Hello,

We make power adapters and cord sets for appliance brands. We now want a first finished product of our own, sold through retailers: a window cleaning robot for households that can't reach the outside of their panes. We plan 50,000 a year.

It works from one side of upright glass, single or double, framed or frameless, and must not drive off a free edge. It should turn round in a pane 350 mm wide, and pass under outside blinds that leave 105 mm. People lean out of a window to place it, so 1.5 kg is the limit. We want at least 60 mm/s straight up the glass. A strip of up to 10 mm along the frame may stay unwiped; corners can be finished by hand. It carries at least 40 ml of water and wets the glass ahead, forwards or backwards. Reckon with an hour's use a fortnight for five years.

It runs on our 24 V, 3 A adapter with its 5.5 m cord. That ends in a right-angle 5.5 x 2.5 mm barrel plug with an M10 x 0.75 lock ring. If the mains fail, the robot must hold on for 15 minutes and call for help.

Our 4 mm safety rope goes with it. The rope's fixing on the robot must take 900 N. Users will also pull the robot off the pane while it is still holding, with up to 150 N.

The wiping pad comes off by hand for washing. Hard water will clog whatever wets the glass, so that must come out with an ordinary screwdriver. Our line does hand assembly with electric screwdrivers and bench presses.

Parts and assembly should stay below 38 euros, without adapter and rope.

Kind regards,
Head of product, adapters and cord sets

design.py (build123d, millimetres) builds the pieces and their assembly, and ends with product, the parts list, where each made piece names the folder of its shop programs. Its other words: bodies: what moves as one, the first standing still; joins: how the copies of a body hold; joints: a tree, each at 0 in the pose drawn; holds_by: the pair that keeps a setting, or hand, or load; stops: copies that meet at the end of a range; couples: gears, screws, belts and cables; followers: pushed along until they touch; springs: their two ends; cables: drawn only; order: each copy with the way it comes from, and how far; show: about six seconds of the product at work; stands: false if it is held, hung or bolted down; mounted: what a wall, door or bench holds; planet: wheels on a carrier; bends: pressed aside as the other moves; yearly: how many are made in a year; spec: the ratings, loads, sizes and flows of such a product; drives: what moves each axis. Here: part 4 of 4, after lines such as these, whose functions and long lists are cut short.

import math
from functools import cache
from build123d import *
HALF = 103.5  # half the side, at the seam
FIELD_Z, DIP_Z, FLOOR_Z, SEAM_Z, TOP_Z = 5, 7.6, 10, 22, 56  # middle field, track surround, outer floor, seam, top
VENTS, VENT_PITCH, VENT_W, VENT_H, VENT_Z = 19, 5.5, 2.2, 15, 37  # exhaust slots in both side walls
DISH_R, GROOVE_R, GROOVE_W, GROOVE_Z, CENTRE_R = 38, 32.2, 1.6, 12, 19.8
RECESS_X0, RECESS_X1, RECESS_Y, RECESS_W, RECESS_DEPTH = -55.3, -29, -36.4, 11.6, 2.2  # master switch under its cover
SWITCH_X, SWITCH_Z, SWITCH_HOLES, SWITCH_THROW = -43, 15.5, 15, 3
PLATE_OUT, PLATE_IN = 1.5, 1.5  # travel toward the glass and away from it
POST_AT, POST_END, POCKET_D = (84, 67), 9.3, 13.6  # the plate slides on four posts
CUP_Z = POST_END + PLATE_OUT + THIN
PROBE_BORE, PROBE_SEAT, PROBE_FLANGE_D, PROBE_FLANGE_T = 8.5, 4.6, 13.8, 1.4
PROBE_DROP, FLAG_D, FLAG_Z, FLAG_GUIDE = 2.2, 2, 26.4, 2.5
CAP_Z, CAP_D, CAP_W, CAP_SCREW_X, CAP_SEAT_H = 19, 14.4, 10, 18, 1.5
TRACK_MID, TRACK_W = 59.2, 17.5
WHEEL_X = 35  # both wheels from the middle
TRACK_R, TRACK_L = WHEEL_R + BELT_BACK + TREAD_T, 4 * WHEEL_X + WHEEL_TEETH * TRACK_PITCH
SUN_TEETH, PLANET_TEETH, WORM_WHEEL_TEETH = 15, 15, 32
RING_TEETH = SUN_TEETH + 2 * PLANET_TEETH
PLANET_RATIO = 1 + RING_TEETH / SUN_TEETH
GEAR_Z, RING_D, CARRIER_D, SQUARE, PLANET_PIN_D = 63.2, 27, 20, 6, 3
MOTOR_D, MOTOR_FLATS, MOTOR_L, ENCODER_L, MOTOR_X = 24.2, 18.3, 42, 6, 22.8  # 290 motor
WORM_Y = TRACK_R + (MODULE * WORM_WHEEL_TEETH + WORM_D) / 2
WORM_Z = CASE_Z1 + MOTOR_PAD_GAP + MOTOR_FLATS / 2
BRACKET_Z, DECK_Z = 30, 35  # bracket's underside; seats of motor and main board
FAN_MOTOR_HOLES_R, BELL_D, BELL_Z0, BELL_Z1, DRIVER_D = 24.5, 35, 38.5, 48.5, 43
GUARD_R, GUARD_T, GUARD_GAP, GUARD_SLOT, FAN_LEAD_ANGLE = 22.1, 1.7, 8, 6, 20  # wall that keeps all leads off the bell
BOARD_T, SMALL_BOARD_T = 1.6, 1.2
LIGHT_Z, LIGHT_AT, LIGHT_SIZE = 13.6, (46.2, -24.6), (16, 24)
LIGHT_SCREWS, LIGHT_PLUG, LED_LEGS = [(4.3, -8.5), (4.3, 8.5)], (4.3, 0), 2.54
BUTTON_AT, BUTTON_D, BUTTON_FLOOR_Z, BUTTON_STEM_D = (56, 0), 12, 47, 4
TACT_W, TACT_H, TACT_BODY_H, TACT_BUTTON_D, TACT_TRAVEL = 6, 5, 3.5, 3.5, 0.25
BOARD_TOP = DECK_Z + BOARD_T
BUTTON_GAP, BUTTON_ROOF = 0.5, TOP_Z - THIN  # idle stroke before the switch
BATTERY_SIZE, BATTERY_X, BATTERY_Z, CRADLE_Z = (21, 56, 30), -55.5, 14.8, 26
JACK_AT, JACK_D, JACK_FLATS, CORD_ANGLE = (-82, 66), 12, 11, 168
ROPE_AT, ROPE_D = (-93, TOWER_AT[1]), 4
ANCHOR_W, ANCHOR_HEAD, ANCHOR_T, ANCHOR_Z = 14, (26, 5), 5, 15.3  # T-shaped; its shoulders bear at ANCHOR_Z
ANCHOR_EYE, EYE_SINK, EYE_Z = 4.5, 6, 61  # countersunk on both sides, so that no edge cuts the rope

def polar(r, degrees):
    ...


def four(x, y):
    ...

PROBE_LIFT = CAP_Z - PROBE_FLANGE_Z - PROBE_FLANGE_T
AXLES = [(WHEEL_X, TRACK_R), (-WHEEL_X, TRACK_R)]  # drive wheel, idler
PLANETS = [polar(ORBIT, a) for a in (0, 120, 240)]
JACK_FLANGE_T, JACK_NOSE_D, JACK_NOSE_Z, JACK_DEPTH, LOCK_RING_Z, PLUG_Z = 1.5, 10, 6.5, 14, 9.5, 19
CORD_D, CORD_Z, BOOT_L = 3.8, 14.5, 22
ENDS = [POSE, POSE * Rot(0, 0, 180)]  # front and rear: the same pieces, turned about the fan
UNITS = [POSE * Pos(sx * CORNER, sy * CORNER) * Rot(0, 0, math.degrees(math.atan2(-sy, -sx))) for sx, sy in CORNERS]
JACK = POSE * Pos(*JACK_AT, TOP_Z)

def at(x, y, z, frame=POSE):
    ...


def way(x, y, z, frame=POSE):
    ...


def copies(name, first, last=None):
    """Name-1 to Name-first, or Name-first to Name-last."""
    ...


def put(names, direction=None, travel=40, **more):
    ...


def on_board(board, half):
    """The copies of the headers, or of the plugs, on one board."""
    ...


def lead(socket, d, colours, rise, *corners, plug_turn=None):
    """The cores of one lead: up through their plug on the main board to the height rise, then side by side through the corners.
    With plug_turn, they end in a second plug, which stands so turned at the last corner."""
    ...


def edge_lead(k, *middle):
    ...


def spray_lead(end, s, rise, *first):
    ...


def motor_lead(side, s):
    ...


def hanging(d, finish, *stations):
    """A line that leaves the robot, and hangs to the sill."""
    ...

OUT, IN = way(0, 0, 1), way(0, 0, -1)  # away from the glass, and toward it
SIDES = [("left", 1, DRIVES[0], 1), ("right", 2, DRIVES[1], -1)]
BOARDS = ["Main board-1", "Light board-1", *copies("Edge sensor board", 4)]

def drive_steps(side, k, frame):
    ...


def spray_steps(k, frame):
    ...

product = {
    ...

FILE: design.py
    "joints": [
        *[joint for side, k, frame, s in SIDES for joint in (
            {"name": f"{side} track", "type": "hinge", "on": "body", "moves": f"{side} wheel", "at": at(*AXLES[0], TRACK_MID, frame), "axis": way(0, 1, 0)},
            {"name": f"{side} idler", "type": "hinge", "on": "body", "moves": f"{side} idler", "at": at(*AXLES[1], TRACK_MID, frame), "axis": way(0, 1, 0)},
            {"name": f"{side} sun", "type": "hinge", "on": "body", "moves": f"{side} sun", "at": at(*AXLES[0], WORM_Z, frame), "axis": way(0, 1, 0)},
            {"name": f"{side} worm", "type": "hinge", "on": "body", "moves": f"{side} worm", "at": at(MOTOR_X, WORM_Y, WORM_Z, frame), "axis": way(s, 0, 0, frame)},
            *[{"name": f"{side} planet {n}", "type": "hinge", "on": f"{side} wheel", "moves": f"{side} planet {n}", "at": at(WHEEL_X + x, TRACK_R + y, GEAR_Z + 3, frame), "axis": way(0, 1, 0)}
              for n, (x, y) in enumerate(PLANETS, 1)])],
        {"name": "fan", "type": "hinge", "on": "body", "moves": "fan", "at": at(0, 0, DECK_Z), "axis": OUT},
        # Plate and probes stand where the pane, which isn't drawn, holds them against their springs
        {"name": "pad", "type": "slide", "on": "body", "moves": "pad", "at": at(0, 0, CUP_Z), "axis": OUT, "range": [-PLATE_OUT, PLATE_IN], "holds_by": "load"},
        *[{"name": f"probe {k}", "type": "slide", "on": "body", "moves": f"probe {k}", "at": at(0, 0, FLOOR_Z, unit), "axis": OUT, "range": [-PROBE_DROP, PROBE_LIFT], "holds_by": "load"}
          for k, unit in enumerate(UNITS, 1)],
        *[{"name": f"roller {k}", "type": "hinge", "on": "body", "moves": f"roller {k}", "at": at(0, 0, DIP_Z, unit), "axis": OUT} for k, unit in enumerate(UNITS, 1)],
        {"name": "start", "type": "slide", "on": "body", "moves": "button", "at": at(*BUTTON_AT, TOP_Z), "axis": IN, "range": [0, BUTTON_GAP + TACT_TRAVEL]},
        {"name": "start switch", "type": "slide", "on": "body", "moves": "plunger", "at": at(*BUTTON_AT, BOARD_TOP), "axis": IN, "range": [0, TACT_TRAVEL]},
        {"name": "master switch", "type": "slide", "on": "body", "moves": "lever", "at": at(SWITCH_X, RECESS_Y, SWITCH_Z), "axis": way(1, 0, 0), "range": [-SWITCH_THROW, 0],
         "holds_by": ["Master switch lever-1", "Master switch-1"]},
    ],
    "stops": [
        {"joint": "pad", "at": -PLATE_OUT, "between": ["Pad plate-1", "Plate washer-1"]}, {"joint": "pad", "at": PLATE_IN, "between": ["Pad plate-1", "Base-1"]},
        *[{"joint": f"probe {k}", "at": end, "between": [f"Edge probe-{k}", f"{stop}-{k}"]} for k in (1, 2, 3, 4) for end, stop in ((-PROBE_DROP, "Corner sleeve"), (PROBE_LIFT, "Probe cap"))],
        {"joint": "start", "at": 0, "between": ["Button clip-1", "Top shell-1"]}, {"joint": "start", "at": BUTTON_GAP + TACT_TRAVEL, "between": ["Start button-1", "Start switch plunger-1"]},
        {"joint": "start switch", "at": TACT_TRAVEL, "between": ["Start switch plunger-1", "Start switch-1"]},
        *[{"joint": "master switch", "at": end, "between": ["Master switch lever-1", "Master switch-1"]} for end in (-SWITCH_THROW, 0)],
    ],
    # Listed from the wheel back; the power runs the other way, from the worm by sun, planets and carrier to the wheel
    "couples": [couple for side, k, _, _ in SIDES for couple in (
        {"follows": f"{side} idler", "drive": f"{side} track", "between": [f"Idler wheel-{k}", f"Drive wheel-{k}"], "belt": f"Track-{k}"},
        {"follows": f"{side} sun", "drive": f"{side} track", "ratio": PLANET_RATIO, "between": [f"Worm wheel-{k}", f"Planet-{3 * k}"], "planet": True},
        {"follows": f"{side} worm", "drive": f"{side} sun", "ratio": WORM_WHEEL_TEETH, "between": [f"Worm-{k}", f"Worm wheel-{k}"]},
        *[{"follows": f"{side} planet {n}", "drive": f"{side} track", "ratio": -RING_TEETH / PLANET_TEETH, "between": [f"Planet-{3 * k - 3 + n}", f"Gear housing-{k}"], "planet": True} for n in (1, 2, 3)])],
    "followers": [{"joint": "start switch", "between": ["Start switch plunger-1", "Start button-1"], "toward": -1}],
    "bends": [["Plate seal-1", "Base-1"]],
    "springs": [
        {"copy": "Button spring-1", "from": ["body", at(*BUTTON_AT, BUTTON_FLOOR_Z)], "to": ["button", at(*BUTTON_AT, BUTTON_ROOF)]},
        *[{"copy": f"Plate spring-{k}", "from": ["pad", at(*post, CUP_Z)], "to": ["body", at(*post, SEAM_Z)]} for k, post in enumerate(four(*POST_AT), 1)],
        *[{"copy": f"Probe spring-{k}", "from": [f"probe {k}", at(0, 0, PROBE_SEAT, unit)], "to": ["body", at(0, 0, CAP_Z, unit)]} for k, unit in enumerate(UNITS, 1)],
    ],
    # 8 mN m at 5000 rpm through 32:1 (40%, greased, with its bearing) and 4:1 (92%) gives 0.37 N m at 39 rpm, or 72 mm/s; the bridge's 0.48 A limits the peak.
    "drives": [
        *[{"joint": f"{side} track", "by": [f"Drive motor-{k}", f"Drive motor shaft-{k}"], "rated": 0.37, "peak": 0.64, "speed": 235} for side, k, _, _ in SIDES],
        {"joint": "fan", "by": ["Fan motor stator-1", "Fan motor rotor-1"], "rated": 0.017, "peak": 0.02, "speed": 120000},
    ],
    # Rails: VIN, 24 V 3 A from the adapter by the two-core cord, the DC socket and J1 (XH, 3 A), behind a 4 A fuse. VBAT, 14.8 V 3 A from the pack by J2 (XH), a 4 A fuse and
    #   a MOSFET, whose gate the master switch on J3 pulls down. VBUS is the higher of the two, through diodes. 3.3 V 0.6 A comes from VBUS by a step-down converter.
    # A step-down charger fills the pack at 0.2 A to 16.8 V, watches its thermistor, and stops by itself. On the pack the tracks stand, and the fan is slowed to 16500 rpm,
    # Fan motor: VBUS, 1.9 A, peak 2.2, by J4 (XH) to its own driver, with speed command and speed signal. Track motors: a DRV8870 each, held to 0.48 A, and to 0.3 A while the fan draws more than 1.9 A, by J5 and J6,
    #   which also bring their Hall encoders in. Atomisers: half of a third DRV8870 and a coil each, by J7 and J8 (PicoBlade). Blue lamp: VBUS, 5 mA, by J9 (ZH, which no other lead fits).
    #   Edge sensors: 3.3 V, J10 to J13. Buzzer: 3.3 V, 30 mA.
    # The pressure sensor, the inertial sensor, the buzzer and the start switch are on the main board. The start button, a dropped probe, a weak
    #   vacuum or a lost VIN lets both bridges brake, while the fan runs on. The controller's program, which does this, is left out
    "cables": [
        *lead("supply", 1.4, "red black", 51.4, (-62, 40, 51.4), (-66, 44, 28), (-72, 66, 28), (*JACK_AT, 28), (*JACK_AT, TOP_Z - JACK_DEPTH - 3)),
        *lead("battery", 1.3, "black white red", 51.7, (BATTERY_X, -40, 51.7), (BATTERY_X, -40, 33), (BATTERY_X, -BATTERY_SIZE[1] / 2, 33)),
        *lead("switch", 1, "yellow black", 48.4, (-28, -44.5, 48.4), (-45, -43.2, 48.4), (-45, -43.2, 36), (SWITCH_X + 1.5, RECESS_Y, 27), (SWITCH_X + 1.5, RECESS_Y, SWITCH_Z + 7.5)),
        *lead("fan", 1.1, "red black blue yellow", 50.5, (GUARD_R + 4.5, -5, 50.5), (GUARD_R + 4.5, -5, 38.3), (*polar(GUARD_R + 4.7, FAN_LEAD_ANGLE), 38.3), (*polar(DRIVER_D / 2 - 1, FAN_LEAD_ANGLE), 38.3)),
        *motor_lead("left", 1), *motor_lead("right", -1),
        *spray_lead("front", 1, 50.4), *spray_lead("rear", -1, 47.5, (-43, 0, 49), (-55, 0, 50.4)),
        *lead("light", 0.9, "red blue", 46, (67, -29, 46), (67, -29, 27.5), (LIGHT_AT[0] + LIGHT_PLUG[0], LIGHT_AT[1], 27.5),
              (LIGHT_AT[0] + LIGHT_PLUG[0], LIGHT_AT[1], LIGHT_Z + SMALL_BOARD_T), plug_turn=-90),
        *edge_lead(1, (70, 60, 47)), *edge_lead(2, (-45, 32, 47), (-52, 50, 47), (-66, 76, 47)), *edge_lead(3, (-43, -31, 47), (-65, -33, 47), (-70, -62, 47)), *edge_lead(4, (70, -60, 47)),
        hanging(CORD_D, "black rubber", (at(*polar(BOOT_L, CORD_ANGLE), CORD_Z, JACK), way(*polar(1, CORD_ANGLE), 0)), (at(-135, 86, 68), way(-0.62, 0.78, 0)),
                (at(-153, 128, 66), way(-0.33, 0.94, 0)), (at(-166, 148, 66), [0, 0, -1])),
        hanging(ROPE_D, "dark grey fabric", (at(ROPE_AT[0] + ANCHOR_T / 2 + 9, ROPE_AT[1], EYE_Z), way(-1, 0, 0)), (at(ROPE_AT[0] - ANCHOR_T / 2 - 2.7, ROPE_AT[1], EYE_Z), way(-1, 0, 0)),
                (at(-118, 58, 62), way(-0.75, 0.66, 0)), (at(-150, 92, 62), way(-0.65, 0.76, 0)), (at(-180, 137, 62), [0, 0, -1])),
    ],
    "order": [
        # The base comes in with its corner sleeves and rollers welded on
        put("Base-1"),
        *[step for k in (1, 2, 3, 4) for step in (
            {"group": f"roller {k}", "steps": [put(f"Corner sleeve-{k}"), put(f"Corner roller-{k}", OUT, 15)]}, put(f"@roller {k}", IN, 20))],
        put("Light window-1", OUT),
        {"group": "light", "steps": [put("Light board-1"), put("Status LED-1", IN, 10), put(on_board("Light board-1", "header"), OUT, 10)]},
        put("@light", OUT), put(copies("Light screw", 2), OUT), put(on_board("Light board-1", "plug"), OUT, 15),
        put(["Master switch-1", "Master switch lever-1"], OUT), put(copies("Switch screw", 2), OUT),
        put(copies("Edge probe", 4), OUT), put(copies("Probe spring", 4), OUT), put(copies("Probe cap", 4), OUT), put(copies("Cap screw", 4), OUT),
        *[step for k in (1, 2, 3, 4) for step in (
            {"group": f"sensor {k}", "steps": [put(f"Edge sensor board-{k}"), put(f"Photo interrupter-{k}", IN, 10), put(on_board(f"Edge sensor board-{k}", "header"), OUT, 10)]},
            put(f"@sensor {k}", OUT, 20))],
        put(copies("Sensor screw", 4), OUT),
        *[step for side, k, frame, _ in SIDES for step in drive_steps(side, k, frame)],
        {"group": "impeller", "steps": [put("Impeller-1"), put("Impeller shroud-1", IN, 10)]},
        # The fan is then spun on a balancer, and the impeller's rim is milled until the rotor is within grade G6.3, 0.15 g mm; the cut differs on each, and isn't drawn
        {"group": "fan", "steps": [put("Fan bracket-1"), put(["Fan motor stator-1", "Fan motor driver-1", "Fan motor rotor-1"], OUT, 25), put(copies("Fan motor screw", 3), OUT, 20),
                                   put("@impeller", IN, 15), put("Impeller nut-1", IN, 10)]},
        put("Fan gasket-1", OUT), put("Fan casing-1", OUT), put("@fan", OUT), put(copies("Fan screw", 3), OUT),
        put("Rope anchor-1", IN, 60),
        *[step for k, end in enumerate(ENDS, 1) for step in spray_steps(k, end)],
        {"group": "main board", "steps": [put("Main board-1"), put(["Start switch-1", "Start switch plunger-1"], OUT, 10), put("Buzzer-1", OUT, 10), put("Pressure sensor-1", IN, 10),
                                          put(on_board("Main board-1", "header"), OUT, 10), put("Pressure hose-1", IN, 10)]},
        put("@main board", OUT, 30), put(copies("Board screw", 4), OUT, 20),
        put([plug for board in BOARDS if board != "Light board-1" for plug in on_board(board, "plug")], OUT, 15),
        {"group": "battery", "steps": [put("Battery-1"), put("Battery cushion-1", IN, 10), put("Battery cushion-2", OUT, 10)]}, put("@battery", OUT, 45),
        {"group": "handle", "steps": [put("Handle-1"), put("Handle grip-1", IN, 20)]},
        {"group": "top", "steps": [put("Top shell-1"), put("Anchor frame-1", IN, 10), put("@handle", OUT, 10), put(copies("Handle screw", 4), IN), put("Button spring-1", OUT, 15), put("Start button-1", OUT, 20),
                                   put("Button clip-1", IN, 10), put("DC socket-1", OUT, 25), put("DC socket nut-1", IN)]},
        # The socket's lead comes soldered on, and is long enough to be plugged in while the shell stands beside the base
        put("@top", OUT, 50), put(copies("Shell screw", 4), IN, 50), put(copies("Fill plug", 2), OUT, 15), put("Rope stop-1", way(1, 0, 0), 8),
        put(["Switch cover-1", "Centre disc-1", "Rating label-1", "Serial label-1"], IN, 15),
        {"group": "plate", "steps": [put("Pad plate-1"), put("Plate seal-1", OUT, 15)]},
        put(copies("Plate spring", 4), IN, 30), put("@plate", IN, 20), put(copies("Plate washer", 4), IN, 15), put(copies("Plate screw", 4), IN, 25),
        {"group": "pad", "steps": [put("Pad backing-1"), put("Pad foam-1", IN, 5), put("Pad cloth-1", IN, 5), put(["Outer hem-1", "Inner hem-1"], in_place="threaded"),
                                   *[put([f"Loop tape-{k}", f"Hook tape-{k}"], OUT, 5) for k in (1, 2, 3, 4)]]}, put("@pad", IN, 10),
        put(["DC plug-1", "DC plug lock ring-1"], OUT, 20),
    ],
    "show": [
        {"light": True, "move": {"start": BUTTON_GAP + TACT_TRAVEL, "pad": -PLATE_OUT, **{f"probe {k}": -PROBE_DROP for k in (1, 2, 3, 4)}}, "seconds": 0.6},
        {"move": {"start": 0, "fan": 1440, "pad": 0, **{f"probe {k}": 0 for k in (1, 2, 3, 4)}}, "seconds": 1},
        {"move": {"fan": 5040, "left track": 470, "right track": 470, "roller 1": 900, "roller 2": 900}, "seconds": 2, "steady": True},
        {"move": {"fan": 5760, "probe 1": -PROBE_DROP, "probe 4": -PROBE_DROP}, "seconds": 0.4, "steady": True},
        {"move": {"fan": 7200, "left track": 280, "right track": 280, "probe 1": 0, "probe 4": 0}, "seconds": 0.8, "steady": True},
        {"move": {"fan": 9360, "left track": 0, "right track": 560}, "seconds": 1.2, "steady": True},
    ],
    "stands": False,
    "mounted": ["Track-1", "Track-2", "Pad cloth-1"],  # nothing is fastened: the suction holds these against the pane
    "spec": {"grams": 1300, "volts": 24, "watts": 72,
             "hot": {name: 35 for name in copies("Atomiser", 2) + copies("Wick", 2)},  # the mist is cold
             "flows": [{"of": "air", "bar": 0.03, "in": at(*polar(GROOVE_R - 6, 0), FIELD_Z + 1), "out": at(0, HALF - 1, VENT_Z)}],  # below the outer air, not above it
             "loads": [{"on": "Rope anchor-1", "newtons": 900, "way": OUT}, {"on": "Handle-1", "newtons": 150, "way": OUT}]},  # a fall past the rope's fixing; a pull off the pane with the fan running
}
